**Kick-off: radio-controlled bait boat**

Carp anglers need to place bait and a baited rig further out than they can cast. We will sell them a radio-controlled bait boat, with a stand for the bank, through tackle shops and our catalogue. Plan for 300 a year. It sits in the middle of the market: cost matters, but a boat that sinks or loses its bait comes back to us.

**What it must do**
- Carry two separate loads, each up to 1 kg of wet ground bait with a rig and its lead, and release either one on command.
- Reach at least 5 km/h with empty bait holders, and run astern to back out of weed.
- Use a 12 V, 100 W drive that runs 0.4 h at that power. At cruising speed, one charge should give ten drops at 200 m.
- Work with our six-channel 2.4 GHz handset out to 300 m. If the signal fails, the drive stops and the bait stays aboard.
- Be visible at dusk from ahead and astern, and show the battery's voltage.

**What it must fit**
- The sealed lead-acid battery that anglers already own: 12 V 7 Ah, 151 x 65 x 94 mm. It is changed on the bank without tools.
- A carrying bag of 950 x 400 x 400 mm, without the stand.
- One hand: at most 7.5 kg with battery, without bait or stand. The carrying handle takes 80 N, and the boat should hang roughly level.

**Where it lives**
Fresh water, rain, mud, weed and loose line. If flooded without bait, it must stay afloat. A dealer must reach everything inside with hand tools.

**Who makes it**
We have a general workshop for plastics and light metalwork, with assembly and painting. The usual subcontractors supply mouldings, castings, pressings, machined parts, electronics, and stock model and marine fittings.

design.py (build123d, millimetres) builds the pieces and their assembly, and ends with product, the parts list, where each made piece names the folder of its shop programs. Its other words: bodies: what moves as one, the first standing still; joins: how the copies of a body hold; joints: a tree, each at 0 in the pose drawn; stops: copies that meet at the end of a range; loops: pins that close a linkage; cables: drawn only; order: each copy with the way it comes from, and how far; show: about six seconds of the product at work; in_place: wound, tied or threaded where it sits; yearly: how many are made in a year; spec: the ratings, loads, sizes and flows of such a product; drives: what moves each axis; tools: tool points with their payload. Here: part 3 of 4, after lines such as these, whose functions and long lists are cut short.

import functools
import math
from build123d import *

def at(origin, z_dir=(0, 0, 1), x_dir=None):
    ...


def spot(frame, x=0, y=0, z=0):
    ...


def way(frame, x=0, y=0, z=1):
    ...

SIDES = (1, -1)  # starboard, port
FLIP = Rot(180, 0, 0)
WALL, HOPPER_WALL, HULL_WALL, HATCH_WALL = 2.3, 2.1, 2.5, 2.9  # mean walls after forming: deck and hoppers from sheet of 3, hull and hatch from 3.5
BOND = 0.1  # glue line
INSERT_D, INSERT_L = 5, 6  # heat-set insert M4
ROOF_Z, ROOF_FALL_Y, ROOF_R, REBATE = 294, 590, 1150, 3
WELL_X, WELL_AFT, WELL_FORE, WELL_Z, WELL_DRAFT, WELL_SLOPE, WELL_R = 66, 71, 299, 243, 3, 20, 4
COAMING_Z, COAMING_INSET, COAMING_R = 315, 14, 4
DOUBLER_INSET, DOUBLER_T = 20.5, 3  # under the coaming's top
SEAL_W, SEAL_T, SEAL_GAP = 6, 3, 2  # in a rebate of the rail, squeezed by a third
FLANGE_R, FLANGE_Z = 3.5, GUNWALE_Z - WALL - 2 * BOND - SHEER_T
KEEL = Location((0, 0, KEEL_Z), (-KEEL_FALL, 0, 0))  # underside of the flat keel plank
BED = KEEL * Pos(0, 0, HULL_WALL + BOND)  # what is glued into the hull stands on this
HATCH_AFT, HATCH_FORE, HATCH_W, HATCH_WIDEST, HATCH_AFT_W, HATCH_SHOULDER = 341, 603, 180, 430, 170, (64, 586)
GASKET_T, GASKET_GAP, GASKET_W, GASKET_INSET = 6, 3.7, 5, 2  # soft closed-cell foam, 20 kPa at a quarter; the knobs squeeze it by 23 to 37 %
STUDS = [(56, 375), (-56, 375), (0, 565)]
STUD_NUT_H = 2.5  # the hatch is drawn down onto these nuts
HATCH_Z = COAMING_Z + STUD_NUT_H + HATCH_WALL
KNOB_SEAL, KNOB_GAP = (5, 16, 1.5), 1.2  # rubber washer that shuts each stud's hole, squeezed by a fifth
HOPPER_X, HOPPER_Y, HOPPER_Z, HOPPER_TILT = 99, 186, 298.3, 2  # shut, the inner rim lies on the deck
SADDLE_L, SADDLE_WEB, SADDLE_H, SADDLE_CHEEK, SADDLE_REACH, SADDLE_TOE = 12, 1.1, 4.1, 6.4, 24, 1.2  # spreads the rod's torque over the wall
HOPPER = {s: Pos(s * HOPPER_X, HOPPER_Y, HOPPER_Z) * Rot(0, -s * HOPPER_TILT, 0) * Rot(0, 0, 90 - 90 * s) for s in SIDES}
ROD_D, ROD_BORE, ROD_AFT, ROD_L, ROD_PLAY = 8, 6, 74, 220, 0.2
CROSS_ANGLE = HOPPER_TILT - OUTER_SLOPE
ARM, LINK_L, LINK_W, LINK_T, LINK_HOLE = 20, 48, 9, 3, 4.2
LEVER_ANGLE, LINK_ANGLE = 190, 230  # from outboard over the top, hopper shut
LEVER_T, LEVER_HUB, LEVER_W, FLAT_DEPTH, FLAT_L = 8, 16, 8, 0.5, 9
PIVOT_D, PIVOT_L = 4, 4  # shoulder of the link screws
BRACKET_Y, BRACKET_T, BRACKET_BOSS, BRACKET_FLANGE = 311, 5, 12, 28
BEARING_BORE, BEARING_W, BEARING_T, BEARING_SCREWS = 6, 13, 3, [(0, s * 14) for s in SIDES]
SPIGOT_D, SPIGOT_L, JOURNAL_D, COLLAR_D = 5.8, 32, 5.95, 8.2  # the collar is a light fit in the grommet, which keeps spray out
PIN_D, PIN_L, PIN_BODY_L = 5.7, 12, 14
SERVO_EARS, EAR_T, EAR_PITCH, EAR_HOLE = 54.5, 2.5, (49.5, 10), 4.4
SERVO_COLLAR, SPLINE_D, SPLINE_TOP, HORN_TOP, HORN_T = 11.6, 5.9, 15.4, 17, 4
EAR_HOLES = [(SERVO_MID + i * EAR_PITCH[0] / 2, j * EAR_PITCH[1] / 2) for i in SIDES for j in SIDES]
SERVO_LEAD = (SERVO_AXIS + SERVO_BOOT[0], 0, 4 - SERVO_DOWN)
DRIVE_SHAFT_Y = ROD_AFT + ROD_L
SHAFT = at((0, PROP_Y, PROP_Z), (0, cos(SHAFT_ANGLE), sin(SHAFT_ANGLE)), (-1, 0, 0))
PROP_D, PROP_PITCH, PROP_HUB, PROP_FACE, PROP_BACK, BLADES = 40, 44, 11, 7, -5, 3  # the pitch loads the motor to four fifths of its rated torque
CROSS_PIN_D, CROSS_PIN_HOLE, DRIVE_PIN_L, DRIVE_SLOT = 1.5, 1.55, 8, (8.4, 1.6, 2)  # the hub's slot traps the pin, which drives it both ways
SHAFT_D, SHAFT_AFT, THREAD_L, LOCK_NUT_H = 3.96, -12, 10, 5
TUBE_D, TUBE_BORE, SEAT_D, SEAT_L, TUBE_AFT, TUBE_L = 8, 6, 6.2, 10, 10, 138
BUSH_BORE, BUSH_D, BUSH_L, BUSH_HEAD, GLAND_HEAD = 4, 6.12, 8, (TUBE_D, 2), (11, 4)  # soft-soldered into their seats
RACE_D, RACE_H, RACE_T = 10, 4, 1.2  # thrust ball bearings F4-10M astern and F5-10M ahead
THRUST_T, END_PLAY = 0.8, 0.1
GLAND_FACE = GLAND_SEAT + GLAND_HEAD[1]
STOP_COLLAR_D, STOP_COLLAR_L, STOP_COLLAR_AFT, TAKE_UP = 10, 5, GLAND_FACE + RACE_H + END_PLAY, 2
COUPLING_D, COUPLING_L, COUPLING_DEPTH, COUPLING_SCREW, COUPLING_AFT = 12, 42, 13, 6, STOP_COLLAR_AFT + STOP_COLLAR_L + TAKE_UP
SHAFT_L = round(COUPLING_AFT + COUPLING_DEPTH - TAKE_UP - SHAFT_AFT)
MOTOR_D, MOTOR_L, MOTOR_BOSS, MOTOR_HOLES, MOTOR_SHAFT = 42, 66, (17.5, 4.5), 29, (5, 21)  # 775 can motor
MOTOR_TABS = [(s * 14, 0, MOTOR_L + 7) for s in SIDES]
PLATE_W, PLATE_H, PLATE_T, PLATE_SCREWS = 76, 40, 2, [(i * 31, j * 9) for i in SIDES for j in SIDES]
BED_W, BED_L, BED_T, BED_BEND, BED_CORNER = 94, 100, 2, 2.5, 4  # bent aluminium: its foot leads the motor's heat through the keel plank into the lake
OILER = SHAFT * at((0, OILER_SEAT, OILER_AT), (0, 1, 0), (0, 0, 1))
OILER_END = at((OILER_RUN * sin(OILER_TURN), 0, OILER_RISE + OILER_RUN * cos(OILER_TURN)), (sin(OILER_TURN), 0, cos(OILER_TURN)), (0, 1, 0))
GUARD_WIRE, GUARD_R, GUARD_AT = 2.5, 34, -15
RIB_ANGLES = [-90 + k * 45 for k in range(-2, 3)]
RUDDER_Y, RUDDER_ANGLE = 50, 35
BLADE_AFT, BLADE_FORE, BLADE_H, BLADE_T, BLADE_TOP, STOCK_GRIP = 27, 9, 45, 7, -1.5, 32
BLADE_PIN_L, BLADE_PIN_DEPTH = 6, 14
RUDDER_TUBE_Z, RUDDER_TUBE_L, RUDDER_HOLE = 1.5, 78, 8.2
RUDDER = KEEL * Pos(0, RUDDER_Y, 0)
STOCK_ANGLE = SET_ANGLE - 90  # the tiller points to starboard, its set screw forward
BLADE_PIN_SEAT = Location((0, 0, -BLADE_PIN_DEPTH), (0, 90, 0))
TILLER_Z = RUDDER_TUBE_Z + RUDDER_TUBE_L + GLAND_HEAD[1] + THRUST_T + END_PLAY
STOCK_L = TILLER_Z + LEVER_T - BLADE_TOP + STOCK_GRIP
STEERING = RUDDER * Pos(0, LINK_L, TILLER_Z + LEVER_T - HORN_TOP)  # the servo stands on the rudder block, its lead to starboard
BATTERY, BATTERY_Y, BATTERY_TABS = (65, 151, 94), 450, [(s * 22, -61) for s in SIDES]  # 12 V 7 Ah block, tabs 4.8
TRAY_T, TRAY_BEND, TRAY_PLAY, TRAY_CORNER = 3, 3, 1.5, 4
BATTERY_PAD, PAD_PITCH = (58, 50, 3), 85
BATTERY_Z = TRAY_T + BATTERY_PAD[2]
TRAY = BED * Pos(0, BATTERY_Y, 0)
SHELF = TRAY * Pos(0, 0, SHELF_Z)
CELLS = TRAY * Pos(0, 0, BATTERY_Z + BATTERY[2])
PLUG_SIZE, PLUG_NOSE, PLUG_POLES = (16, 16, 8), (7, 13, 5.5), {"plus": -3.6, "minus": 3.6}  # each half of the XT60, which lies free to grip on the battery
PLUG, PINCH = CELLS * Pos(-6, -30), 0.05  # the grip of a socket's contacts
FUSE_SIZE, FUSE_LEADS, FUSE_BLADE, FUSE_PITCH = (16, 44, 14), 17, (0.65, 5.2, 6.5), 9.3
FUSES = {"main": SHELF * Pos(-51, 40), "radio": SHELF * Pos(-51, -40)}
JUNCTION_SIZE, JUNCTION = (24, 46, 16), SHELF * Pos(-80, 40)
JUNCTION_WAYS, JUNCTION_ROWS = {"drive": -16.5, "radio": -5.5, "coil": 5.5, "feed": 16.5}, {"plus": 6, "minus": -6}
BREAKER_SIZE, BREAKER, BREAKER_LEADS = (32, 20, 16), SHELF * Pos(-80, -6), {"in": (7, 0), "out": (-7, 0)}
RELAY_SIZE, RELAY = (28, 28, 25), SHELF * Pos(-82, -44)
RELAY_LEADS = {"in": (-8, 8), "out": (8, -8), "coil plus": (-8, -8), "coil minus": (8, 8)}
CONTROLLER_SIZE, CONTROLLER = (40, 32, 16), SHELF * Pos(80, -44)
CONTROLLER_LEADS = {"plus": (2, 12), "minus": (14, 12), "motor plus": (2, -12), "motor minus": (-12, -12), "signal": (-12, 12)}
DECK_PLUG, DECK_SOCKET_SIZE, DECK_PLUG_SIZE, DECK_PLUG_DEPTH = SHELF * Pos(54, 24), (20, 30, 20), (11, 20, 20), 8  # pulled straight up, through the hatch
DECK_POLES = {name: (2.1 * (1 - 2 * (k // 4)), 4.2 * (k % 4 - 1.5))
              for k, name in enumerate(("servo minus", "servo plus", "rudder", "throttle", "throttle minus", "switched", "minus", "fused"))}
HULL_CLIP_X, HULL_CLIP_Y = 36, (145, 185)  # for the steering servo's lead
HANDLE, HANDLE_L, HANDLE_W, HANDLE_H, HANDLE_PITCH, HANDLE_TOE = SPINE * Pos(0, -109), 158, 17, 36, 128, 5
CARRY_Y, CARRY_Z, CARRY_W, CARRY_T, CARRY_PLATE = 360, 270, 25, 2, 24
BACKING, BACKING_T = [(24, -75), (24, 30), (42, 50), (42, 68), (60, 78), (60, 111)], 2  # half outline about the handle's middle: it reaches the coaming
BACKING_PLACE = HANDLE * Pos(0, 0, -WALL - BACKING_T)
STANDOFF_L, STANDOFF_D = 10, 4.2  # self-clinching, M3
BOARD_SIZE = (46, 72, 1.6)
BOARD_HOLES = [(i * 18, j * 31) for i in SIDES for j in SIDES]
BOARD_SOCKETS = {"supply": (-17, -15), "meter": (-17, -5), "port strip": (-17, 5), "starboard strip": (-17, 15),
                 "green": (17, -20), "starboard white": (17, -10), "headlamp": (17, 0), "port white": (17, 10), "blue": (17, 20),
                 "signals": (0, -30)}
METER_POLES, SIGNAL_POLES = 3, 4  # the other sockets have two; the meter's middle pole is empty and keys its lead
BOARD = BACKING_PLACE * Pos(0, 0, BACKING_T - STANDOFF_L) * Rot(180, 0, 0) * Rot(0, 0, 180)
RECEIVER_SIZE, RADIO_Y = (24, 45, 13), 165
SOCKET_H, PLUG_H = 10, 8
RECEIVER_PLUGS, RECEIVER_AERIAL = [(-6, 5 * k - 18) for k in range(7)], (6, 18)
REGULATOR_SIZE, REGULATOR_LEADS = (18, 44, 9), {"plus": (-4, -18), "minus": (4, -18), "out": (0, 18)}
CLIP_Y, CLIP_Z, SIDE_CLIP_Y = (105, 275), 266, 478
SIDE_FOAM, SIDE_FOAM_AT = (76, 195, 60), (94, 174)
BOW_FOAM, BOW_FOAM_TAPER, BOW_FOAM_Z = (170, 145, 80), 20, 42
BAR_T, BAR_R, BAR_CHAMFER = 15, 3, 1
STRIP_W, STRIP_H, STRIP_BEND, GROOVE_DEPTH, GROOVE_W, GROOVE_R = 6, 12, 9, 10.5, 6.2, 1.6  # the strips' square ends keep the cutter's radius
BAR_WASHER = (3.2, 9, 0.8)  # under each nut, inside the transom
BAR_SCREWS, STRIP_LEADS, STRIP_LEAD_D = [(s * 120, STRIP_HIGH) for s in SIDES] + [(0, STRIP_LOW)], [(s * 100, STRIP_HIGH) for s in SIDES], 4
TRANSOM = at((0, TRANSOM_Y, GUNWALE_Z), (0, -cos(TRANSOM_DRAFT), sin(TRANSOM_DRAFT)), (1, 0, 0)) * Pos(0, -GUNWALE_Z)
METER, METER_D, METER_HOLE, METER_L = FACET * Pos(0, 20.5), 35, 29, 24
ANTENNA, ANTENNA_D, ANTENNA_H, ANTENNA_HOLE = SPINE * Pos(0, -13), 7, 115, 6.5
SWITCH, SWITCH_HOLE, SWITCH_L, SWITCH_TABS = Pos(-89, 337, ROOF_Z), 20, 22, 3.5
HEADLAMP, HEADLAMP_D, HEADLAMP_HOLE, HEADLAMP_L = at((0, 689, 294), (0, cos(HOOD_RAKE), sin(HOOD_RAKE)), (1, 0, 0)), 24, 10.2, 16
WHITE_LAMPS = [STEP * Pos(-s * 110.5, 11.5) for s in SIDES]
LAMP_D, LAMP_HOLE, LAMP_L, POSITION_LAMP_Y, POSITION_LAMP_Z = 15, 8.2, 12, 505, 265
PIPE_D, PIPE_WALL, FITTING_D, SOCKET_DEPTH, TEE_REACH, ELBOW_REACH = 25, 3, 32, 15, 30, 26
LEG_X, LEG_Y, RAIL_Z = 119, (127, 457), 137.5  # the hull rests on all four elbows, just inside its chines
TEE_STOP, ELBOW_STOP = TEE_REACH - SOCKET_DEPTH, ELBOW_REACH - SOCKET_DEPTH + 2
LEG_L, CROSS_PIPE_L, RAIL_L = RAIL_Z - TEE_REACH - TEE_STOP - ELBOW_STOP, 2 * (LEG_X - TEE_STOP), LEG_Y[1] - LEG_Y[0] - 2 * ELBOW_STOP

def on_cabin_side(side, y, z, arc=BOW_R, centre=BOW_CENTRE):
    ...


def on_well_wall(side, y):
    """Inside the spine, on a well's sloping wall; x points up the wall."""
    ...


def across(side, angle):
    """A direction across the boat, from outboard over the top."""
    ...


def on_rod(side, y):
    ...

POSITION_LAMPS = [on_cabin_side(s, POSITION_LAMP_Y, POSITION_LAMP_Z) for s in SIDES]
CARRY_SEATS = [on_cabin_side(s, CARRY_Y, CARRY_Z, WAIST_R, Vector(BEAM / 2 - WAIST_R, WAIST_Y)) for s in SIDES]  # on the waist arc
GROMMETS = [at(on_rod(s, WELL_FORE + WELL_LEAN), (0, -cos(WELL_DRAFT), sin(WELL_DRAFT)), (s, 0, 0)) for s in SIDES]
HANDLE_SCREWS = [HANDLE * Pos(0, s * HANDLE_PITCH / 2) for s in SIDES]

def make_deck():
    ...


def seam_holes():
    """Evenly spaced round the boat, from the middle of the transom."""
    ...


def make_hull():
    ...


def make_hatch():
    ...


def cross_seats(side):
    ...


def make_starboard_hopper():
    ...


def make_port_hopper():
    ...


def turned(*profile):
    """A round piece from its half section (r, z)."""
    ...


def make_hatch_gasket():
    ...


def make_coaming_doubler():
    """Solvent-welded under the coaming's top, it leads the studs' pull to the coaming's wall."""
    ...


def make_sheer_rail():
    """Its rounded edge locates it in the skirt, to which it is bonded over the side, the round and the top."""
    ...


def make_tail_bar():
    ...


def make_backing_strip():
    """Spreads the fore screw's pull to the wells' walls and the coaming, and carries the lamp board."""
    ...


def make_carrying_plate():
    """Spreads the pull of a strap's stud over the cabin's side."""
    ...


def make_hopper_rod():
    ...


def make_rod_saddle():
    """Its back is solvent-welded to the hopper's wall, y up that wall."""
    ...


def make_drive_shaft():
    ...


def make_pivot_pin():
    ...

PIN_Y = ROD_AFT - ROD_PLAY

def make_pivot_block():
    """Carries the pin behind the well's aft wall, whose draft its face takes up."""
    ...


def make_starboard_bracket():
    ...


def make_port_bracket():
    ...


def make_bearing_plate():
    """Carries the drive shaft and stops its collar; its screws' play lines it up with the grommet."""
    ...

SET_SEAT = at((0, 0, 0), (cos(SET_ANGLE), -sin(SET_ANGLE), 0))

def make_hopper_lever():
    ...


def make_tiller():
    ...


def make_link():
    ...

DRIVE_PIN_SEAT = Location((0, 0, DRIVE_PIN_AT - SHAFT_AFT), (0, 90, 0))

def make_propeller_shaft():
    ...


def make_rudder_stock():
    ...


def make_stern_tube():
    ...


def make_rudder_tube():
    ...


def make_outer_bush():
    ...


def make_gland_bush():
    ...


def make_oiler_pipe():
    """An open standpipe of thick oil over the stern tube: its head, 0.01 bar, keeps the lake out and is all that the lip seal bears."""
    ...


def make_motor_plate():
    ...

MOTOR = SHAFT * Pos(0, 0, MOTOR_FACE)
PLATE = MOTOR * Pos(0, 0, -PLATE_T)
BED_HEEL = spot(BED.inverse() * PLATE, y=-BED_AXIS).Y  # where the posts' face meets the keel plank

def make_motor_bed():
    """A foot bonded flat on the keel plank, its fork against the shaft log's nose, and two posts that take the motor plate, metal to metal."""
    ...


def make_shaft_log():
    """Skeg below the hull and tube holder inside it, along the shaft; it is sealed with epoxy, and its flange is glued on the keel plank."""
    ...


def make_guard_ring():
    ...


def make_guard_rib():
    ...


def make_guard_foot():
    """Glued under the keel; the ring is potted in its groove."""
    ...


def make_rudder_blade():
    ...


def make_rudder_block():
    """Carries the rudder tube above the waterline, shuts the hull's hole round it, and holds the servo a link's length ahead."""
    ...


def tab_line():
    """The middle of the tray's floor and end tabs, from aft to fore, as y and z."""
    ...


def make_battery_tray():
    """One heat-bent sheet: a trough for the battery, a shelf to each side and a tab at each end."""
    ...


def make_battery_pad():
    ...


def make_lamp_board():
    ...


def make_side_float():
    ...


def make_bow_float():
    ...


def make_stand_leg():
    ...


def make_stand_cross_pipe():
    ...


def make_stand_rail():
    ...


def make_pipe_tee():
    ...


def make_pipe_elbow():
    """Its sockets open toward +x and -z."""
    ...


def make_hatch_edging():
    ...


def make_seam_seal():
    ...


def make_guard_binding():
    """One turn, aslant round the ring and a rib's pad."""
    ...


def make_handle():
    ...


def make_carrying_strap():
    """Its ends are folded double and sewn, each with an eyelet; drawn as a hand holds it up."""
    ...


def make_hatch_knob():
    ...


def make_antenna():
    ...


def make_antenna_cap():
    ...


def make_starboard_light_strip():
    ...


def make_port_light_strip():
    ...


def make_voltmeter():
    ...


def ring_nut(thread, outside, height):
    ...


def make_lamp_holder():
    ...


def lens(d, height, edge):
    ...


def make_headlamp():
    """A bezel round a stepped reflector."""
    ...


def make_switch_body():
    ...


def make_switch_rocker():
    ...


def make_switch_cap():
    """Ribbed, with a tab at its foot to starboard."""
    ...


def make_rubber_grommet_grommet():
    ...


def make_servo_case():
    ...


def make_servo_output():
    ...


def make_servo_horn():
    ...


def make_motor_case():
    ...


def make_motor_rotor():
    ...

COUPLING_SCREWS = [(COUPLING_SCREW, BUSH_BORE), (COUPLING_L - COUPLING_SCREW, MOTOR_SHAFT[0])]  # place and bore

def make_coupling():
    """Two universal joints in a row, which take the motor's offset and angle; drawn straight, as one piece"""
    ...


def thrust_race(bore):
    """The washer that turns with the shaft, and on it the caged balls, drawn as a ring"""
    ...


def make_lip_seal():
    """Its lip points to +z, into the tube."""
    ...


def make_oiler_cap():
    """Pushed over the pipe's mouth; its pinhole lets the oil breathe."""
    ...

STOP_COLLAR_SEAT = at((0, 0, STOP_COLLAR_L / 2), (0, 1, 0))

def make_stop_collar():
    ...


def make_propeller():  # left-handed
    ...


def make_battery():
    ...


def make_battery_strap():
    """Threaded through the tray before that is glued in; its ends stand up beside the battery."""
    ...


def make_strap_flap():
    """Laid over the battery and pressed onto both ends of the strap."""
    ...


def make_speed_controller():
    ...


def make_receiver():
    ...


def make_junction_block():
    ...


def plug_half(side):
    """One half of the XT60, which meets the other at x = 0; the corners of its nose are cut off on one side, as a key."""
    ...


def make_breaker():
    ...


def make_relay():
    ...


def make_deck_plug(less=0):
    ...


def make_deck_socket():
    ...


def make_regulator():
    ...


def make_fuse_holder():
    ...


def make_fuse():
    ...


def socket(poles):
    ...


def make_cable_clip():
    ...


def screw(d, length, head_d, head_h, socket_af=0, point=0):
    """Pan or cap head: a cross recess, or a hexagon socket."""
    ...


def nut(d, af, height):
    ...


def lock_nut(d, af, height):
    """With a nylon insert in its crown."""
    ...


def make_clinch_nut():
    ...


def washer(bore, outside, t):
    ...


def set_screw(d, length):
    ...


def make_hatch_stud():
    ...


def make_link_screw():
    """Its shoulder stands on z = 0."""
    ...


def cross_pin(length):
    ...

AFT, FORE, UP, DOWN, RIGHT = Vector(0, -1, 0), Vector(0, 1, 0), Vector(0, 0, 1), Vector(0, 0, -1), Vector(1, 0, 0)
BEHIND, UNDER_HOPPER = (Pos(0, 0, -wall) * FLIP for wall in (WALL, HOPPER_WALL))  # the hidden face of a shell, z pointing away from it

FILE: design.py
SERVO_ORIGIN = {s: on_rod(s, BRACKET_Y) + across(s, LINK_ANGLE) * LINK_L for s in SIDES}
SERVOS = [at(SERVO_ORIGIN[s], FORE, (s, 0, 0)) for s in SIDES] + [STEERING]
HORNS = [at(SERVO_ORIGIN[s], FORE, across(s, LEVER_ANGLE)) for s in SIDES] + [STEERING]
LEVERS = [at(on_rod(s, BRACKET_Y + HORN_TOP - LEVER_T / 2), FORE * s, across(s, LEVER_ANGLE)) for s in SIDES]
TILLER = RUDDER * Pos(0, 0, TILLER_Z + LEVER_T / 2) * FLIP
HORN_PINS = [horn * Pos(ARM, 0, HORN_TOP) for horn in HORNS]
LEVER_PINS = [at(on_rod(s, BRACKET_Y + HORN_TOP) + across(s, LEVER_ANGLE) * ARM, FORE) for s in SIDES] + [RUDDER * Pos(ARM, 0, TILLER_Z + LEVER_T)]
LINKS = [at(a.position, way(a), b.position - a.position) * Pos(0, 0, (PIVOT_L - LINK_T) / 2) for a, b in zip(HORN_PINS, LEVER_PINS)]
CROSS_SCREWS = [HOPPER[s] * seat for s in SIDES for seat in cross_seats(s)]
BRACKETS = [at(on_rod(s, BRACKET_Y), AFT, (1, 0, 0)) for s in SIDES]
TUBE_ENDS = [SHAFT * Pos(0, 0, TUBE_AFT), RUDDER * Pos(0, 0, RUDDER_TUBE_Z)]
GLANDS = [end * Pos(0, 0, length) * FLIP for end, length in zip(TUBE_ENDS, (TUBE_L, RUDDER_TUBE_L))]
LAMPS = WHITE_LAMPS + POSITION_LAMPS
# The hatch's three, then the carrying strap's two
STUD_SEATS = [Pos(x, y, COAMING_Z - BOND - DOUBLER_T) for x, y in STUDS] + [seat * Pos(0, 0, -BACKING_T) for seat in CARRY_SEATS]
NUT_SEATS = [Pos(x, y, COAMING_Z) for x, y in STUDS] + CARRY_SEATS
KNOB_SEATS = [Pos(x, y, HATCH_Z) for x, y in STUDS] + [seat * Pos(0, 0, STUD_NUT_H + 2 * CARRY_T) for seat in CARRY_SEATS]
STOP_COLLAR = SHAFT * Pos(0, 0, STOP_COLLAR_AFT)
INSERTS = [place * FLIP * Pos(x, y) for place in BRACKETS for x, y in BEARING_SCREWS]
RACES = {"astern": SHAFT * Pos(0, 0, GLAND_FACE + RACE_H) * FLIP, "ahead": SHAFT * Pos(0, 0, COUPLING_AFT + COUPLING_L)}
RECEIVER, REGULATOR = (on_well_wall(s, RADIO_Y) for s in SIDES)
DECK_PLUG_SEAT = DECK_PLUG * Pos(0, 0, DECK_SOCKET_SIZE[2] - DECK_PLUG_DEPTH)
CLIPS = [on_well_wall(s, y) for s in SIDES for y in CLIP_Y] + [on_cabin_side(s, SIDE_CLIP_Y, CLIP_Z) * BEHIND * Pos(0, 0, BOND) * Rot(0, 0, 90) for s in SIDES]
HULL_CLIPS = [BED * Pos(HULL_CLIP_X, y) for y in HULL_CLIP_Y]
SOCKETS = {name: BOARD * Pos(x, y, BOARD_SIZE[2]) * Rot(0, 0, 90 if x else 0) for name, (x, y) in BOARD_SOCKETS.items()}
CORNERS = [(s, y, inward) for s in SIDES for y, inward in zip(LEG_Y, (FORE, AFT))]

if __name__ == "__main__":
    tapping_screw, m3_screw, m3_nut = screw(3.5, 13, 6.6, 2.9, point=2.8), screw(3, 6, 5.6, 2.4), nut(3, 5.5, 2.4)
    thrust_washer, link_screw, m3_set_screw = washer(4.3, 9, THRUST_T), make_link_screw(), set_screw(3, 4)
    seam_screw, binding = screw(2.9, 9.5, 5.5, 2.4, point=2.3), make_guard_binding()
    lamp_lens, position_lens = lens(10, 3.5, 2), lens(10, 8, 4.5)
    assembly = Compound(children=[
        Location() * make_hull(),  # Hull-1
        Location() * make_deck(),  # Deck-1
        Pos(0, 0, FLANGE_Z) * make_sheer_rail(),  # Sheer rail-1
        Pos(0, 0, FLANGE_Z + SEAL_GAP) * make_seam_seal(),  # Seam seal-1
        *[Pos(x, y, FLANGE_Z - HULL_WALL) * FLIP * seam_screw for x, y in seam_holes()],  # Seam screw
        Location() * make_hatch(),  # Hatch cover-1
        Pos(0, 0, ROOF_Z + GASKET_GAP) * make_hatch_edging(),  # Hatch edging-1
        Pos(0, 0, COAMING_Z - WALL - BOND - DOUBLER_T) * make_coaming_doubler(),  # Coaming doubler-1
        Pos(0, 0, ROOF_Z) * make_hatch_gasket(),  # Hatch gasket-1
        *[place * BEHIND * make_hatch_stud() for place in STUD_SEATS],  # Hatch stud
        *[place * nut(5, 8, STUD_NUT_H) for place in NUT_SEATS],  # Stud nut
        *[place * washer(*KNOB_SEAL) for place in KNOB_SEATS],  # Knob seal
        *[place * Pos(0, 0, KNOB_GAP) * make_hatch_knob() for place in KNOB_SEATS],  # Hatch knob
        *[seat * BEHIND * make_carrying_plate() for seat in CARRY_SEATS],  # Carrying plate
        Location() * make_carrying_strap(),  # Carrying strap-1
        HANDLE * make_handle(),  # Handle-1
        BACKING_PLACE * make_backing_strip(),  # Backing strip-1
        *[place * BEHIND * Pos(0, 0, BACKING_T) * screw(5, 12, 9.5, 3.7) for place in HANDLE_SCREWS],  # Handle screw
        ANTENNA * make_antenna(),  # Antenna-1
        ANTENNA * Pos(0, 0, ANTENNA_H) * make_antenna_cap(),  # Antenna cap-1
        ANTENNA * BEHIND * Pos(0, 0, BACKING_T) * nut(6, 10, 3.2),  # Antenna nut-1
        SWITCH * make_switch_body(),  # Switch body-1
        SWITCH * make_switch_rocker(),  # Switch rocker-1
        SWITCH * make_switch_cap(),  # Switch cap-1
        METER * make_voltmeter(),  # Voltmeter-1
        METER * BEHIND * ring_nut(28, 34, 5),  # Voltmeter nut-1

        TRANSOM * make_tail_bar(),  # Tail bar-1
        TRANSOM * Pos(0, 0, BAR_T - GROOVE_DEPTH) * make_starboard_light_strip(),  # Starboard light strip-1
        TRANSOM * Pos(0, 0, BAR_T - GROOVE_DEPTH) * make_port_light_strip(),  # Port light strip-1
        *[TRANSOM * Pos(x, y, BAR_T) * screw(3, 25, 5.6, 2.4) for x, y in BAR_SCREWS],  # Tail bar screw
        *[TRANSOM * Pos(x, y) * BEHIND * washer(*BAR_WASHER) for x, y in BAR_SCREWS],  # Tail bar washer
        *[TRANSOM * Pos(x, y) * BEHIND * Pos(0, 0, BAR_WASHER[2]) * m3_nut for x, y in BAR_SCREWS],  # Tail bar nut
        HEADLAMP * make_headlamp(),  # Headlamp-1
        HEADLAMP * Pos(0, 0, 2) * lens(HEADLAMP_D - 5, 6, 5),  # Headlamp lens-1
        HEADLAMP * BEHIND * nut(10, 14, 3),  # Headlamp nut-1
        *[place * make_lamp_holder() for place in WHITE_LAMPS],  # White lamp
        POSITION_LAMPS[0] * make_lamp_holder(),  # Green lamp-1
        POSITION_LAMPS[1] * make_lamp_holder(),  # Blue lamp-1
        *[place * BEHIND * nut(8, 10, 2) for place in LAMPS],  # Lamp nut
        *[place * Pos(0, 0, 1) * lamp_lens for place in WHITE_LAMPS],  # White lens
        POSITION_LAMPS[0] * Pos(0, 0, 1) * position_lens,  # Green lens-1
        POSITION_LAMPS[1] * Pos(0, 0, 1) * position_lens,  # Blue lens-1
        HOPPER[1] * make_starboard_hopper(),  # Starboard hopper-1
        HOPPER[-1] * make_port_hopper(),  # Port hopper-1
        *[at(on_rod(s, ROD_AFT), FORE, across(s, CROSS_ANGLE)) * make_hopper_rod() for s in SIDES],  # Hopper rod
        *[place * screw(3, 18, 5.6, 2.4) for place in CROSS_SCREWS],  # Cross screw
        *[place * UNDER_HOPPER * Pos(0, 0, BOND) * make_rod_saddle() for place in CROSS_SCREWS],  # Rod saddle
        *[place * UNDER_HOPPER * Pos(0, 0, BOND + SADDLE_WEB + ROD_D) * lock_nut(3, 5.5, 4) for place in CROSS_SCREWS],  # Cross nut
        *[at(on_rod(s, DRIVE_SHAFT_Y), FORE, across(s, CROSS_ANGLE) * s) * make_drive_shaft() for s in SIDES],  # Drive shaft
        *[at(on_rod(s, PIN_Y), FORE) * make_pivot_pin() for s in SIDES],  # Pivot pin
        *[at(on_rod(s, PIN_Y - PIN_BODY_L), FORE, (-1, 0, 0)) * make_pivot_block() for s in SIDES],  # Pivot block
        *[place * make_rubber_grommet_grommet() for place in GROMMETS],  # Grommet
        BRACKETS[0] * make_starboard_bracket(),  # Starboard bracket-1
        BRACKETS[1] * make_port_bracket(),  # Port bracket-1
        *[place * FLIP * make_bearing_plate() for place in BRACKETS],  # Bearing plate
        *[place * make_hopper_lever() for place in LEVERS],  # Hopper lever
        *[place * SET_SEAT * Pos(0, 0, JOURNAL_D / 2 - FLAT_DEPTH + 5) * set_screw(4, 5) for place in LEVERS],  # Lever set screw
        *[place * make_servo_case() for place in SERVOS],  # Servo case
        *[place * make_servo_output() for place in HORNS],  # Servo output
        *[place * make_servo_horn() for place in HORNS],  # Servo horn
        *[place * Pos(0, 0, HORN_TOP) * m3_screw for place in HORNS],  # Horn screw
        *[place * Pos(x, y, EAR_T) * tapping_screw for place in SERVOS for x, y in EAR_HOLES],  # Servo screw
        *[place * make_link() for place in LINKS],  # Link
        *[place * link_screw for place in HORN_PINS + LEVER_PINS],  # Link screw
        SHAFT * make_shaft_log(),  # Shaft log-1
        TUBE_ENDS[0] * make_stern_tube(),  # Stern tube-1
        TUBE_ENDS[1] * make_rudder_tube(),  # Rudder tube-1
        *[place * make_outer_bush() for place in TUBE_ENDS],  # Outer bush
        *[place * make_gland_bush() for place in GLANDS],  # Gland bush
        *[place * Pos(0, 0, -GLAND_HEAD[1]) * make_lip_seal() for place in GLANDS],  # Lip seal
        OILER * make_oiler_pipe(),  # Oiler pipe-1
        OILER * OILER_END * make_oiler_cap(),  # Oiler cap-1
        GLANDS[1] * Pos(0, 0, -GLAND_HEAD[1] - THRUST_T) * thrust_washer,  # Thrust washer-1
        TUBE_ENDS[1] * Pos(0, 0, -BUSH_HEAD[1] - THRUST_T - END_PLAY) * thrust_washer,  # Thrust washer-2
        RACES["astern"] * thrust_race(BUSH_BORE),  # Astern race-1
        RACES["astern"] * Pos(0, 0, RACE_H - RACE_T) * washer(BUSH_BORE + 0.2, RACE_D, RACE_T),  # Astern ring-1
        RACES["ahead"] * thrust_race(MOTOR_SHAFT[0]),  # Ahead race-1
        RACES["ahead"] * Pos(0, 0, RACE_H - RACE_T) * washer(MOTOR_SHAFT[0] + 0.2, RACE_D, RACE_T),  # Ahead ring-1
        SHAFT * Pos(0, 0, SHAFT_AFT) * make_propeller_shaft(),  # Propeller shaft-1
        SHAFT * Pos(0, 0, SHAFT_AFT) * DRIVE_PIN_SEAT * Pos(0, 0, -DRIVE_PIN_L / 2) * cross_pin(DRIVE_PIN_L),  # Drive pin-1
        SHAFT * make_propeller(),  # Propeller-1
        SHAFT * Pos(0, 0, PROP_BACK) * FLIP * lock_nut(4, 7, LOCK_NUT_H),  # Drive nut-1
        STOP_COLLAR * make_stop_collar(),  # Stop collar-1
        STOP_COLLAR * STOP_COLLAR_SEAT * Pos(0, 0, SHAFT_D / 2 - FLAT_DEPTH + 3) * set_screw(3, 3),  # Collar screw-1
        SHAFT * Pos(0, 0, COUPLING_AFT) * make_coupling(),  # Coupling-1
        *[SHAFT * at((0, d / 2 - FLAT_DEPTH + 4, COUPLING_AFT + z), FORE) * m3_set_screw for d, (z, _) in zip((SHAFT_D, MOTOR_SHAFT[0]), COUPLING_SCREWS)],  # Set screw
        TILLER * SET_SEAT * Pos(0, 0, SHAFT_D / 2 - FLAT_DEPTH + 4) * m3_set_screw,  # Set screw-3
        MOTOR * make_motor_case(),  # Motor case-1
        MOTOR * make_motor_rotor(),  # Motor rotor-1
        PLATE * make_motor_plate(),  # Motor plate-1
        *[PLATE * Pos(s * MOTOR_HOLES / 2, 0) * FLIP * screw(4, 6, 7, 4, 3) for s in SIDES],  # Motor screw
        *[PLATE * Pos(x, y, PLATE_T) * screw(4, 8, 7, 4, 3) for x, y in PLATE_SCREWS],  # Bed screw
        *[PLATE * Pos(x, y, -BED_T) * FLIP * make_clinch_nut() for x, y in PLATE_SCREWS],  # Bed nut
        *[place * Pos(0, 0, BEARING_T) * screw(4, 8, 7, 4, 3) for place in INSERTS],  # Plate screw
        *[place * turned((2, 0), (2, -INSERT_L), (INSERT_D / 2, -INSERT_L), (INSERT_D / 2, 0)) for place in INSERTS],  # Insert
        BED * make_motor_bed(),  # Motor bed-1
        SHAFT * Pos(0, 0, GUARD_AT) * make_guard_ring(),  # Guard ring-1
        *[SHAFT * Rot(0, 0, angle) * make_guard_rib() for angle in RIB_ANGLES],  # Guard rib
        *[SHAFT * Pos(0, 0, GUARD_AT) * Rot(0, 0, angle) * binding for angle in RIB_ANGLES],  # Guard binding
        SHAFT * make_guard_foot(),  # Guard foot-1
        BED * Pos(0, RUDDER_Y) * make_rudder_block(),  # Rudder block-1
        RUDDER * Pos(0, 0, BLADE_TOP - STOCK_GRIP) * Rot(0, 0, STOCK_ANGLE) * make_rudder_stock(),  # Rudder stock-1
        RUDDER * Pos(0, 0, BLADE_TOP) * make_rudder_blade(),  # Rudder blade-1
        RUDDER * Pos(0, 0, BLADE_TOP) * BLADE_PIN_SEAT * Pos(0, 0, -BLADE_PIN_L / 2) * cross_pin(BLADE_PIN_L),  # Blade pin-1
        TILLER * make_tiller(),  # Tiller-1
        TRAY * make_battery_tray(),  # Battery tray-1
        TRAY * Pos(0, 0, BATTERY_Z) * make_battery(),  # Battery-1
        TRAY * make_battery_strap(),  # Battery strap-1
        TRAY * make_strap_flap(),  # Strap flap-1
        *[TRAY * Pos(0, s * PAD_PITCH / 2, TRAY_T) * make_battery_pad() for s in SIDES],  # Battery pad
        BOARD * make_lamp_board(),  # Lamp board-1
        *[place * socket(2) for name, place in SOCKETS.items() if name not in ("meter", "signals")],  # Lamp socket
        SOCKETS["meter"] * socket(METER_POLES),  # Meter socket-1
        SOCKETS["signals"] * socket(SIGNAL_POLES),  # Signal socket-1
        *[BOARD * Pos(x, y, -STANDOFF_L) * washer(3, STANDOFF_D, STANDOFF_L) for x, y in BOARD_HOLES],  # Board standoff
        *[BOARD * Pos(x, y, BOARD_SIZE[2]) * m3_screw for x, y in BOARD_HOLES],  # Board screw
        RECEIVER * make_receiver(),  # Receiver-1
        CONTROLLER * make_speed_controller(),  # Speed controller-1
        JUNCTION * make_junction_block(),  # Junction block-1
        REGULATOR * make_regulator(),  # Regulator-1
        BREAKER * make_breaker(),  # Breaker-1
        RELAY * make_relay(),  # Relay-1
        PLUG * plug_half(1),  # Battery socket-1
        PLUG * plug_half(-1),  # Battery plug-1
        DECK_PLUG * make_deck_socket(),  # Deck socket-1
        DECK_PLUG_SEAT * make_deck_plug(),  # Deck plug-1
        *[place * make_fuse_holder() for place in FUSES.values()],  # Fuse holder
        FUSES["main"] * Pos(0, 0, FUSE_SIZE[2]) * make_fuse(),  # Fuse-1
        FUSES["radio"] * Pos(0, 0, FUSE_SIZE[2]) * make_fuse(),  # Radio fuse-1
        *[place * make_cable_clip() for place in CLIPS + HULL_CLIPS],  # Cable clip
        *[Pos(s * SIDE_FOAM_AT[0], SIDE_FOAM_AT[1], WELL_Z - WALL - BOND - SIDE_FOAM[2] / 2) * make_side_float() for s in SIDES],  # Side float
        TRAY * Pos(0, tab_line()[-1][0] + (TRAY_T + BOW_FOAM[1]) / 2 + BOND, BOW_FOAM_Z + BOW_FOAM[2] / 2) * make_bow_float(),  # Bow float-1
        *[at((s * LEG_X, y, TEE_REACH), UP, (-s, 0, 0)) * make_pipe_tee() for s, y, _ in CORNERS],  # Pipe tee
        *[at((s * LEG_X, y, RAIL_Z), UP, inward) * make_pipe_elbow() for s, y, inward in CORNERS],  # Pipe elbow
        *[Pos(s * LEG_X, y, TEE_REACH + TEE_STOP) * make_stand_leg() for s, y, _ in CORNERS],  # Stand leg
        *[at((-CROSS_PIPE_L / 2, y, TEE_REACH), (1, 0, 0)) * make_stand_cross_pipe() for y in LEG_Y],  # Stand cross pipe
        *[at((s * LEG_X, LEG_Y[0] + ELBOW_STOP, RAIL_Z), FORE) * make_stand_rail() for s in SIDES],  # Stand rail
    ])


# ---------------------------------------------------------------- wiring

def lead(d, finish, *points):
    """A cable along straights through the points, with round bends between them."""
    points = [Vector(p) for p in points]
    ways = [(b - a).normalized() for a, b in zip(points, points[1:])]
    runs = [(b - a).length for a, b in zip(points, points[1:])]
    through = [(points[0], ways[0])]
    for k, corner in enumerate(points[1:-1]):
        room = min(runs[k] * (0.48 if k else 0.9), runs[k + 1] * (0.48 if k + 2 < len(runs) else 0.9))
        ease = min(max(5 * d, 10), room)
        through += [(corner - ways[k] * ease, ways[k]), (corner + ways[k + 1] * ease, ways[k + 1])]
    through.append((points[-1], ways[-1]))
    return {"d": d, "finish": finish, "through": [["frame", list(p), list(w)] for p, w in through]}


def twin(name, clear, *points):
    """The red and the black core of a lamp's lead, each to its pin of that socket."""
    return [lead(LAMP_WIRE, finish, *[Vector(p) + Vector(0.5, 0.5, 0.3) * s for p in points], *plug(name, clear, s / 2)) for s, finish in LAMP_CORES]


def ribbon(k, clear, *points):
    """Minus, plus and signal of a servo lead, each to its pin of the receiver's plug k."""
    return [lead(SERVO_WIRE, finish, *[Vector(p) + Vector(1.1, 0.6, 0.4) * pin for p in points], *channel(k, clear, pin)) for pin, finish in SERVO_CORES]


def rise(frame, x, y, z, clear):
    """A terminal and the point above it at which its lead turns."""
    return [spot(frame, x, y, z), spot(frame, x, y, z + clear)]


def terminal(frame, size, place, clear):
    return rise(frame, *place, size[2] + 2, clear)


def junction(name, pole, clear):
    return terminal(JUNCTION, JUNCTION_SIZE, (JUNCTION_ROWS[pole], JUNCTION_WAYS[name]), clear)


def fuse(name, end, clear):
    return terminal(FUSES[name], FUSE_SIZE, (0, end * FUSE_LEADS), clear)


def breaker(name, clear):
    return terminal(BREAKER, BREAKER_SIZE, BREAKER_LEADS[name], clear)


def relay(name, clear):
    return terminal(RELAY, RELAY_SIZE, RELAY_LEADS[name], clear)


def controller(name, clear):
    return terminal(CONTROLLER, CONTROLLER_SIZE, CONTROLLER_LEADS[name], clear)


def regulator(name, clear):
    return terminal(REGULATOR, REGULATOR_SIZE, REGULATOR_LEADS[name], clear)


def main_switch(side, clear):
    return rise(SWITCH, side * SWITCH_TABS, 1, -SWITCH_L, -clear)


def battery_plug(pole, side, clear):
    return [spot(PLUG, side * (PLUG_SIZE[0] + 2 + run), PLUG_POLES[pole], PLUG_SIZE[2] / 2) for run in (0, clear)]


def deck_socket(pole, clear):
    """The hull's leads enter the socket's aft face."""
    x, y = DECK_POLES[pole]
    return [spot(DECK_PLUG, x, -DECK_SOCKET_SIZE[1] / 2 - run, DECK_SOCKET_SIZE[2] / 2 + y) for run in (clear, 0)]


def deck_plug(pole):
    """Up from the plug, then aft under the hatch opening, in one loom."""
    x, y = DECK_POLES[pole]
    return [*rise(DECK_PLUG_SEAT, x, y, DECK_PLUG_SIZE[2], 66 + y / 2), Vector(DECK_PLUG.position.X + x / 2, HATCH_AFT + 30, CLIP_Z + 6 + y / 2)]


def channel(k, clear, pin=0):
    x, y = RECEIVER_PLUGS[k]
    return rise(RECEIVER, x + 2.5 * pin, y, RECEIVER_SIZE[2] + PLUG_H, clear)[::-1]


def plug(name, clear, pin=0):
    return rise(SOCKETS[name], 2.5 * pin, 0, SOCKET_H, clear)[::-1]


def clipped(clip, across_it, above, *runs):
    """Through a clip, at these distances ahead of it."""
    return [spot(CLIPS[clip], across_it, 0, 5.5 + above) + FORE * run for run in runs]


def over_motor(y, z):
    """Across the boat between motor and battery, from port to starboard."""
    return [spot(SHELF, s * 36, y, z) for s in SIDES[::-1]]


def front_lamp(side, slot, name, drop, *start):
    """From the lamp along the cabin's side, into the spine and up into its socket."""
    y = SOCKETS[name].position.Y
    through = clipped(1 if side > 0 else 3, 3 * slot, 1.6, 55, -10)
    return twin(name, drop, *start, *clipped(4 if side > 0 else 5, 3 * slot, 0, 9, -50), *through, (side * 38, y, plug(name, drop)[0].Z))


RED, BLACK, BROWN, SIGNAL = "red plastic", "black plastic", "brown plastic", "orange plastic"
POWER_WIRE, SUPPLY_WIRE, LAMP_WIRE, SERVO_WIRE, COAX = 4, 1.8, 1.2, 1.3, 1.8
SERVO_CORES = ((-1, BROWN), (0, RED), (1, SIGNAL))
LAMP_CORES = ((-1, RED), (1, BLACK))  # plus is pin 1, the aft one, of the supply's, the meter's and each lamp's socket on the lamp board

HULL_CABLES = [
    lead(POWER_WIRE, RED, *battery_plug("plus", 1, 28), spot(CELLS, 40, BATTERY_TABS[0][1], 3), spot(CELLS, BATTERY_TABS[0][0] + 2.4, BATTERY_TABS[0][1], 3)),
    lead(POWER_WIRE, BLACK, *battery_plug("minus", 1, 35), spot(CELLS, 47, BATTERY_TABS[1][1], 24), *rise(CELLS, *BATTERY_TABS[1], 6, 18)[::-1]),
    lead(POWER_WIRE, RED, *battery_plug("plus", -1, 40), *fuse("main", 1, 34)[::-1]),
    lead(POWER_WIRE, BLACK, *battery_plug("minus", -1, 14), spot(PLUG, -80, PLUG_POLES["minus"], 18), *junction("feed", "minus", 54)[::-1]),
    lead(POWER_WIRE, RED, *fuse("main", -1, 20), *junction("feed", "plus", 18)[::-1]),
    lead(POWER_WIRE, RED, *junction("drive", "plus", 16), *breaker("in", 16)[::-1]),
    lead(POWER_WIRE, RED, *breaker("out", 24), *relay("in", 15)[::-1]),
    lead(POWER_WIRE, RED, *relay("out", 16), spot(SHELF, -74, -92, 43), spot(SHELF, 82, -92, 43), *controller("plus", 25)[::-1]),
    lead(POWER_WIRE, BLACK, *junction("drive", "minus", 32), spot(SHELF, -86, -98, 50), spot(SHELF, 94, -98, 50), *controller("minus", 32)[::-1]),
    *[lead(POWER_WIRE, finish, *controller(pole, clear), spot(MOTOR, x, clear + 16, z - 3), spot(MOTOR, x, 2.4, z - 3))
      for pole, finish, clear, (x, _, z) in zip(("motor plus", "motor minus"), (RED, BLACK), (20, 15), MOTOR_TABS)],
    lead(SUPPLY_WIRE, RED, *junction("radio", "plus", 24), *fuse("radio", 1, 26)[::-1]),
    lead(LAMP_WIRE, BLACK, *junction("coil", "minus", 38), *relay("coil minus", 29)[::-1]),
    lead(SUPPLY_WIRE, RED, *fuse("radio", -1, 10), *over_motor(-84, 42), spot(SHELF, 48, -84, 16), *deck_socket("fused", 40)),
    lead(SUPPLY_WIRE, BLACK, *junction("radio", "minus", 12), spot(SHELF, -102, 10, 30), spot(SHELF, -102, -70, 30), *over_motor(-86, 44), spot(SHELF, 50, -86, 12), *deck_socket("minus", 40)),
    lead(LAMP_WIRE, RED, *relay("coil plus", 8), *over_motor(-88, 46), spot(SHELF, 52, -88, 8), *deck_socket("switched", 40)),
    *[lead(SERVO_WIRE, finish, *[p + RIGHT * s for p in controller("signal", 10)], *deck_socket(pole, 14)) for s, pole, finish in zip(SIDES, ("throttle", "throttle minus"), (SIGNAL, BROWN))],
    *[lead(SERVO_WIRE, finish, *[spot(STEERING * Pos(SERVO_LEAD), x, y, z + 1.3 * k) for x, y, z in ((0, 0, 0), (4.4, 0, -2), (4.4, 26, -6))],
           *[spot(HULL_CLIPS[n], 1.4 * k, run, 5.5) for n, run in ((0, -14), (1, 20))], spot(BED, BED_W / 2 + 6 + 1.4 * k, BED_HEEL - 30, 8), spot(SHELF, 56, -84, 8 + 4.2 * k), *deck_socket(pole, 60))
      for (k, finish), pole in zip(SERVO_CORES, ("servo minus", "servo plus", "rudder"))],
]
DECK_CABLES = [
    lead(SUPPLY_WIRE, RED, *deck_plug("fused"), (30, 350, 280), (-45, 350, 280), *main_switch(1, 14)[::-1]),
    lead(LAMP_WIRE, RED, *deck_plug("switched"), (30, 353, 278), (-60, 353, 278), *main_switch(-1, 18)[::-1]),
    lead(SUPPLY_WIRE, RED, *main_switch(-1, 24), *clipped(3, -3, -1.6, 55, -50), *regulator("plus", 12)[::-1]),
    lead(SUPPLY_WIRE, BLACK, *deck_plug("minus"), (30, 346, 274), *clipped(3, 0, -1.6, 45, -50), *regulator("minus", 18)[::-1]),
    *[lead(LAMP_WIRE, finish, *regulator(pole, 26 + 2 * s), *plug("supply", 22 + 2 * s, s / 2)) for s, pole, finish in zip(SIDES[::-1], ("plus", "minus"), (RED, BLACK))],
    *[lead(SUPPLY_WIRE, finish, *[p + Vector(0, k - 5.5, s) for p in regulator("out", 16 + 2 * k)], *channel(k, 8 + 2 * k, min(s, 0))) for k in (5, 6) for s, finish in zip(SIDES, (RED, BLACK))],
    *[lead(SERVO_WIRE, finish, *deck_plug(pole), *clipped(1, 1.5 * n - 3, -1.8, 45, -45), *channel(k, 12 + 1.5 * n, pin))
      for n, (pole, k, pin, finish) in enumerate((("servo minus", 2, -1, BROWN), ("servo plus", 2, 0, RED), ("rudder", 2, 1, SIGNAL), ("throttle minus", 3, -1, BROWN), ("throttle", 3, 1, SIGNAL)))],
    *[lead(SERVO_WIRE, finish, *plug("signals", 22 + 2 * n, n - 1.5)[::-1], *channel(k, 30 + n, pin))
      for n, (k, pin, finish) in enumerate(((4, 1, SIGNAL), (0, 1, SIGNAL), (1, 1, SIGNAL), (4, -1, BROWN)))],
    *[core for k, (s, servo) in enumerate(zip(SIDES, SERVOS))
      for core in ribbon(k, 20 + 3 * k, *[spot(servo, *SERVO_LEAD) + Vector(s * x, y, 0) for x, y in ((0, 0), (10, 0), (10, -11), (-70, -11))], (s * 44, 185, 228))],
    lead(COAX, BLACK, *rise(ANTENNA, 0, 0, -10, -12), (28, 300, 276), (28, 200, 270), *rise(RECEIVER, *RECEIVER_AERIAL, RECEIVER_SIZE[2] + PLUG_H, 9)[::-1]),
    *front_lamp(-1, -1, "headlamp", 14, *rise(HEADLAMP, 0, 0, -HEADLAMP_L, -30), (-60, 590, 256), (-104, 496, 262)),
    *front_lamp(1, 1, "starboard white", 17, *rise(LAMPS[0], 0, 0, -LAMP_L, -12)),
    *front_lamp(-1, 1, "port white", 12, *rise(LAMPS[1], 0, 0, -LAMP_L, -12)),
    *front_lamp(1, 0, "green", 20, *rise(LAMPS[2], 0, 0, -LAMP_L, -10)),
    *front_lamp(-1, 0, "blue", 10, *rise(LAMPS[3], 0, 0, -LAMP_L, -10)),
    *[core for s, clip, (x, y), name in zip(SIDES, (0, 2), STRIP_LEADS, ("starboard strip", "port strip"))
      for core in twin(name, 11 - s, *rise(TRANSOM, x, y, BAR_T - GROOVE_DEPTH, -26), *clipped(clip, 2.5, 0, -50, 15), (s * 12, 140, 272), (s * 8, 195, 262))],
    *[lead(LAMP_WIRE, finish, *rise(METER, s * 5, 0, -METER_L - 6, -12), *clipped(0, -2, s * 0.7, -22, 15), (16, 140, 266 + s), (12, 195, 258 + s), *plug("meter", 14, s * (METER_POLES - 1) / 2))
      for s, finish in LAMP_CORES],
]


# ---------------------------------------------------------------- product

def copies(name, *numbers):
    return [f"{name}-{k}" for k in numbers]


def made(folder, material, finish, **more):
    return {"folder": folder, "material": material, "finish": finish, **more}


def bought(name, material, finish, grams, *threads, **more):
    return {"bought": name, "material": material, "finish": finish, "grams": grams, **({"threads": list(threads)} if threads else {}), **more}


def standard(name):
    return {"bought": name, "material": "stainless steel 304", "finish": "stainless steel"}


def thread(male, d, pitch, z0, z1, x=0, y=0):
    return {"male": male, "d": d, "pitch": pitch, "from": [x, y, z0], "to": [x, y, z1]}


def tapped_hole(d, pitch, mouth, depth):
    return {"male": False, "d": d, "pitch": pitch, "from": list(mouth.position), "to": list(spot(mouth, z=-depth))}


def put(names, side=UP, travel=30):
    return {"put": [names] if isinstance(names, str) else names, "from": list(Vector(side).normalized()), "travel": travel}


def put_round(names, *moves):
    """Straight moves, from its place outward."""
    return {"put": names, "path": [list(move) for move in moves]}


def group(name, steps, side=UP, travel=30):
    return [{"group": name, "steps": steps}, put("@" + name, side, travel)]


def first(*names):
    return {"put": list(names)}


def hinge(name, on, moves, place, **more):
    return {"name": name, "type": "hinge", "on": on, "moves": moves, "at": list(place.position), "axis": list(way(place)), **more}


SERVO = "hobby servo standard, metal gears, 13 kg cm (1.27 N m) at 6 V 2.5 A, 180 deg, with aluminium horn"
MOTOR_775 = "brushed DC motor 775, 12 V 100 W, 6600 rpm, ball bearings, built-in fan, with suppression capacitors"
ASTERN_BEARING, AHEAD_BEARING = (f"stainless thrust ball bearing F{bore}-10M, {bore} x 10 x 4" for bore in (4, 5))
MAIN_SWITCH = "round rocker switch, hole 20, on-off, 20 A 12 V DC, with silicone cap"
WHITE_LED, GREEN_LED, BLUE_LED = (f"LED marker lamp 15 mm, {colour}, 12 V 0.3 W, IP67, M8 stem" for colour in ("white", "green", "blue"))

HEADLAMP_NAME = "LED spot lamp 24 mm, 12 V 3 W, IP67, M10 stem"
METER_NAME = "round digital voltmeter 12 V, hole 29, IP65"
AERIAL = "whip antenna 2.4 GHz with M6 bulkhead stem and end cap"
NEON = "LED neon strip 6 x 12 in a PVC jacket, red, 12 V 1 W, cut to length"
YELLOW, STEEL = "#dcf510 paint", "stainless steel"
SMALL_LAMPS = (("White", 1), ("White", 2), ("Green", 1), ("Blue", 1))
BEDDED = ["Antenna-1", "Voltmeter-1", "Headlamp-1", "Handle-1", "Tail bar-1", *[f"{colour} lamp-{n}" for colour, n in SMALL_LAMPS]]
UNITS = ["Speed controller-1", "Junction block-1", "Breaker-1", "Relay-1", "Deck socket-1", "Fuse holder-1", "Fuse holder-2"]
ON_BOARD = copies("Lamp socket", *range(1, 9)) + ["Meter socket-1", "Signal socket-1"]
AXES = ("starboard hopper", "port hopper", "rudder")
AXIS_PLACES = [at(on_rod(s, HOPPER_Y), FORE * s) for s in SIDES] + [RUDDER]
ALONG, SQUARE = way(SHAFT), way(KEEL)


def servo_steps(k):
    """Servo, horn and link of drive k."""
    out, opening = way(SERVOS[k - 1]), DOWN if k < 3 else way(KEEL, 0, 1, 0)
    return [put([f"Servo case-{k}", f"Servo output-{k}"], opening, 30), put(copies("Servo screw", *range(4 * k - 3, 4 * k + 1)), out, 15),
            put(f"Servo horn-{k}", out, 10), put(f"Horn screw-{k}", out, 10), put(f"Link-{k}", out, 10), put(copies("Link screw", k, k + 3), out, 12)]


def hopper_steps(k):
    side, s = ("Starboard", "Port")[k - 1], SIDES[k - 1]
    inward = way(CROSS_SCREWS[2 * k - 1])
    return [put(f"Grommet-{k}", way(GROMMETS[k - 1]), 10),
            *group(f"hopper {k}", [first(f"{side} hopper-1"), put(copies("Rod saddle", 2 * k - 1, 2 * k), -inward, 10), put(f"Hopper rod-{k}", -inward, 20),
                                   put(f"Cross screw-{2 * k - 1}", inward, 20), put(f"Cross nut-{2 * k - 1}", -inward, 10)], UP, 60),
            *group(f"bracket {k}", [first(f"{side} bracket-1"), put(copies("Insert", 2 * k - 1, 2 * k), FORE, 10)], FORE, 30),
            put(f"Drive shaft-{k}", FORE, 52), put(f"Cross screw-{2 * k}", inward, 20), put(f"Cross nut-{2 * k}", -inward, 10),
            put(f"Bearing plate-{k}", FORE, 20), put(copies("Plate screw", 2 * k - 1, 2 * k), FORE, 30),
            *group(f"pivot {k}", [first(f"Pivot block-{k}"), put(f"Pivot pin-{k}", FORE, 15)], AFT, 20),
            put(f"Hopper lever-{k}", FORE, 12), put(f"Lever set screw-{k}", way(LEVERS[k - 1] * SET_SEAT), 10), *servo_steps(k)]


def tube_steps(k, name, out):
    return [first(f"{name}-1"), put(f"Outer bush-{k}", -out, 12), put(f"Gland bush-{k}", out, 12), put(f"Lip seal-{k}", out, 6)]


def panel_steps(place, body, back_nut):
    return [put(body, way(place), 35), put(back_nut, -way(place), 18 if "Volt" not in back_nut else 30)]


STAND_STEPS = [
    *[step for k in (1, 2) for step in (put(f"Stand cross pipe-{k}"), put(f"Pipe tee-{k}", (1, 0, 0), 20), put(f"Pipe tee-{k + 2}", (-1, 0, 0), 20))],
    put(copies("Stand leg", 1, 2, 3, 4), UP, 20),
    *[step for k in (1, 2) for step in group(f"rail {k}", [first(f"Stand rail-{k}"), put(f"Pipe elbow-{2 * k - 1}", AFT, 20), put(f"Pipe elbow-{2 * k}", FORE, 20)], UP, 20)],
]
HULL_STEPS = [
    put("Hull-1", UP, 40),
    *group("shaft log", [first("Shaft log-1"), *group("stern tube", tube_steps(1, "Stern tube", ALONG), ALONG, 145)], ALONG, 170),
    *group("bed", [first("Motor bed-1"), put(copies("Bed nut", 1, 2, 3, 4), -ALONG, 5)], SQUARE, 110), put("Guard foot-1", -SQUARE, 15),
    *group("guard", [first("Guard ring-1"), put(copies("Guard rib", 1, 2, 3, 4, 5), ALONG, 15), {"put": copies("Guard binding", 1, 2, 3, 4, 5), "in_place": "wound"}], -ALONG, 60),
    *group("screw", [first("Propeller shaft-1"), put("Drive pin-1", RIGHT, 10), put("Propeller-1", -ALONG, 22), put("Drive nut-1", -ALONG, 10)], -ALONG, SHAFT_L + 20),
    put_round(["Astern ring-1", "Astern race-1"], ALONG * 26, SQUARE * 100), put_round(["Stop collar-1"], ALONG * 22, SQUARE * 100),
    {"group": "motor", "steps": [first("Motor case-1", "Motor rotor-1"), put("Motor plate-1", -ALONG, 25), put(copies("Motor screw", 1, 2), -ALONG, 12),
                                 put(["Ahead ring-1", "Ahead race-1"], -ALONG, 20), put("Coupling-1", -ALONG, 15), put("Set screw-2", way(SHAFT, 0, 1, 0), 10)]},
    put_round(["@motor"], ALONG * 15, SQUARE * 110), put(copies("Bed screw", 1, 2, 3, 4), ALONG, 30),
    put("Set screw-1", way(SHAFT, 0, 1, 0), 100), put("Collar screw-1", way(SHAFT, 0, 1, 0), 100),
    *group("oiler", [first("Oiler pipe-1"), put("Oiler cap-1", way(OILER * OILER_END), 20)], way(OILER), 100),
    *group("rudder block", [first("Rudder block-1"), *group("rudder tube", tube_steps(2, "Rudder tube", SQUARE), SQUARE, 75)], SQUARE, 100),
    *group("rudder", [first("Rudder stock-1"), put("Rudder blade-1", -SQUARE, 40), put("Blade pin-1", RIGHT, 10), put("Thrust washer-2", SQUARE, STOCK_L)], -SQUARE, STOCK_L - STOCK_GRIP),
    put("Thrust washer-1", SQUARE, 15), put("Tiller-1", SQUARE, 15), put("Set screw-3", way(TILLER * SET_SEAT), 10), *servo_steps(3),
    *group("tray", [first("Battery tray-1"), put(copies("Battery pad", 1, 2), SQUARE, 50), {"put": ["Battery strap-1"], "in_place": "threaded"},
                    put(UNITS, SQUARE, 10), put(["Fuse-1", "Radio fuse-1"], SQUARE, 10)], SQUARE, 110),
    put(copies("Cable clip", 7, 8), SQUARE, 20), put("Bow float-1", SQUARE, 90),
]
DECK_STEPS = [
    first("Deck-1"), put("Sheer rail-1", DOWN, 20), put("Seam seal-1", DOWN, 20), put("Coaming doubler-1", DOWN, 30), *hopper_steps(1), *hopper_steps(2),
    *[step for k, seat in enumerate(CARRY_SEATS, 1)
      for step in (put(f"Carrying plate-{k}", -way(seat), 10), put(f"Hatch stud-{k + 3}", -way(seat), 25), put(f"Stud nut-{k + 3}", way(seat), 15))],
    put(copies("Hatch stud", 1, 2, 3), DOWN, 20), put(copies("Stud nut", 1, 2, 3), UP, 15), put("Hatch gasket-1", UP, 40), put("Handle-1", way(HANDLE), 20),
    *group("backing", [first("Backing strip-1"), put(copies("Board standoff", 1, 2, 3, 4), way(HANDLE), 12)], -way(HANDLE), 20), put(copies("Handle screw", 1, 2), -way(HANDLE), 20),
    *group("board", [first("Lamp board-1"), put(ON_BOARD, way(BOARD), 10)], way(BOARD), 20),
    put(copies("Board screw", 1, 2, 3, 4), way(BOARD), 15), put("Receiver-1", way(RECEIVER), 15), put("Regulator-1", way(REGULATOR), 15),
    *panel_steps(ANTENNA, ["Antenna-1", "Antenna cap-1"], "Antenna nut-1"), put(["Switch body-1", "Switch rocker-1", "Switch cap-1"], UP, 30),
    *panel_steps(METER, "Voltmeter-1", "Voltmeter nut-1"),
    *group("tail light", [first("Tail bar-1"), put(["Starboard light strip-1", "Port light strip-1"], way(TRANSOM), 15)], way(TRANSOM), 20),
    put(copies("Tail bar screw", 1, 2, 3), way(TRANSOM), 30), *[put(copies(f"Tail bar {kind}", 1, 2, 3), -way(TRANSOM), 12) for kind in ("washer", "nut")],
    *panel_steps(HEADLAMP, ["Headlamp-1", "Headlamp lens-1"], "Headlamp nut-1"),
    *[step for k, (colour, n) in enumerate(SMALL_LAMPS)
      for step in panel_steps(LAMPS[k], [f"{colour} lamp-{n}", f"{colour} lens-{n}"], f"Lamp nut-{k + 1}")],
    *[put(f"Cable clip-{k}", way(place), 12) for k, place in enumerate(CLIPS, 1)], put(copies("Side float", 1, 2), DOWN, 30),
]

product = {
    "name": "Radio-controlled bait boat with two tipping hoppers, on its stand",
    "yearly": 300,
    "pieces": {
        "Hull": made("hull", "ABS", BLACK),
        "Deck": made("deck", "ABS", YELLOW),
        "Sheer rail": made("sheer_rail", "ABS", BLACK),
        "Coaming doubler": made("coaming_doubler", "ABS", "white plastic"),
        "Hatch cover": made("hatch_cover", "ABS", BLACK),
        "Hatch gasket": made("hatch_gasket", "foam", "black rubber"),
        "Starboard hopper": made("starboard_hopper", "ABS", "#26282b plastic"),
        "Port hopper": made("port_hopper", "ABS", "#26282b plastic"),
        "Tail bar": made("tail_bar", "ABS", BLACK),
        "Backing strip": made("backing_strip", "aluminium 5052-H32", "aluminium"),
        "Carrying plate": made("carrying_plate", "aluminium 5052-H32", "aluminium"),
        "Hopper rod": made("hopper_rod", "stainless steel 304", STEEL),
        "Rod saddle": made("rod_saddle", "ABS", "#26282b plastic"),
        "Drive shaft": made("drive_shaft", "stainless steel 303", STEEL),
        "Pivot pin": made("pivot_pin", "stainless steel 303", STEEL),
        "Pivot block": made("pivot_block", "ABS", "grey plastic"),
        "Starboard bracket": made("starboard_bracket", "ABS", "grey plastic"),
        "Port bracket": made("port_bracket", "ABS", "grey plastic"),
        "Bearing plate": made("bearing_plate", "acetal (POM)", "white plastic"),
        "Hopper lever": made("hopper_lever", "aluminium 5052-H32", "aluminium", threads=[thread(False, 3, 0.5, -LEVER_T / 2, LEVER_T / 2, ARM)]),
        "Tiller": made("tiller", "aluminium 5052-H32", "aluminium", threads=[thread(False, 3, 0.5, -LEVER_T / 2, LEVER_T / 2, ARM)]),
        "Link": made("link", "acetal (POM)", "white plastic"),
        "Shaft log": made("shaft_log", "ABS", "black paint"),
        "Stern tube": made("stern_tube", "brass C360", "brass"),
        "Rudder tube": made("rudder_tube", "brass C360", "brass"),
        "Outer bush": made("outer_bush", "phosphor bronze", "bronze"),
        "Gland bush": made("gland_bush", "phosphor bronze", "bronze"),
        "Propeller shaft": made("propeller_shaft", "stainless steel 316", STEEL, threads=[thread(True, 4, 0.7, 0, THREAD_L)]),
        "Oiler pipe": made("oiler_pipe", "aluminium 5052-H32", "aluminium"),
        "Motor plate": made("motor_plate", "aluminium 5052-H32", "aluminium"),
        "Motor bed": made("motor_bed", "aluminium 5052-H32", "aluminium"),
        "Guard ring": made("guard_ring", "phosphor bronze", "bronze"),
        "Guard rib": made("guard_rib", "phosphor bronze", "bronze"),
        "Guard foot": made("guard_foot", "ABS", BLACK),
        "Rudder block": made("rudder_block", "ABS", "grey plastic"),
        "Rudder stock": made("rudder_stock", "stainless steel 316", STEEL),
        "Rudder blade": made("rudder_blade", "ASA", BLACK),
        "Battery tray": made("battery_tray", "ABS", "white plastic"),
        "Battery pad": made("battery_pad", "rubber EPDM", "black rubber"),
        "Lamp board": made("lamp_board", "FR4", "green plastic"),
        "Side float": made("side_float", "foam", "#cfe0ee plastic"),
        "Bow float": made("bow_float", "foam", "#cfe0ee plastic"),
        "Stand leg": made("stand_leg", "PVC", "white plastic"),
        "Stand cross pipe": made("stand_cross_pipe", "PVC", "white plastic"),
        "Stand rail": made("stand_rail", "PVC", "white plastic"),
        "Pipe tee": bought("PVC socket tee for pipe of 25", "PVC", "white plastic", 30),
        "Pipe elbow": bought("PVC socket elbow for pipe of 25", "PVC", "white plastic", 22),
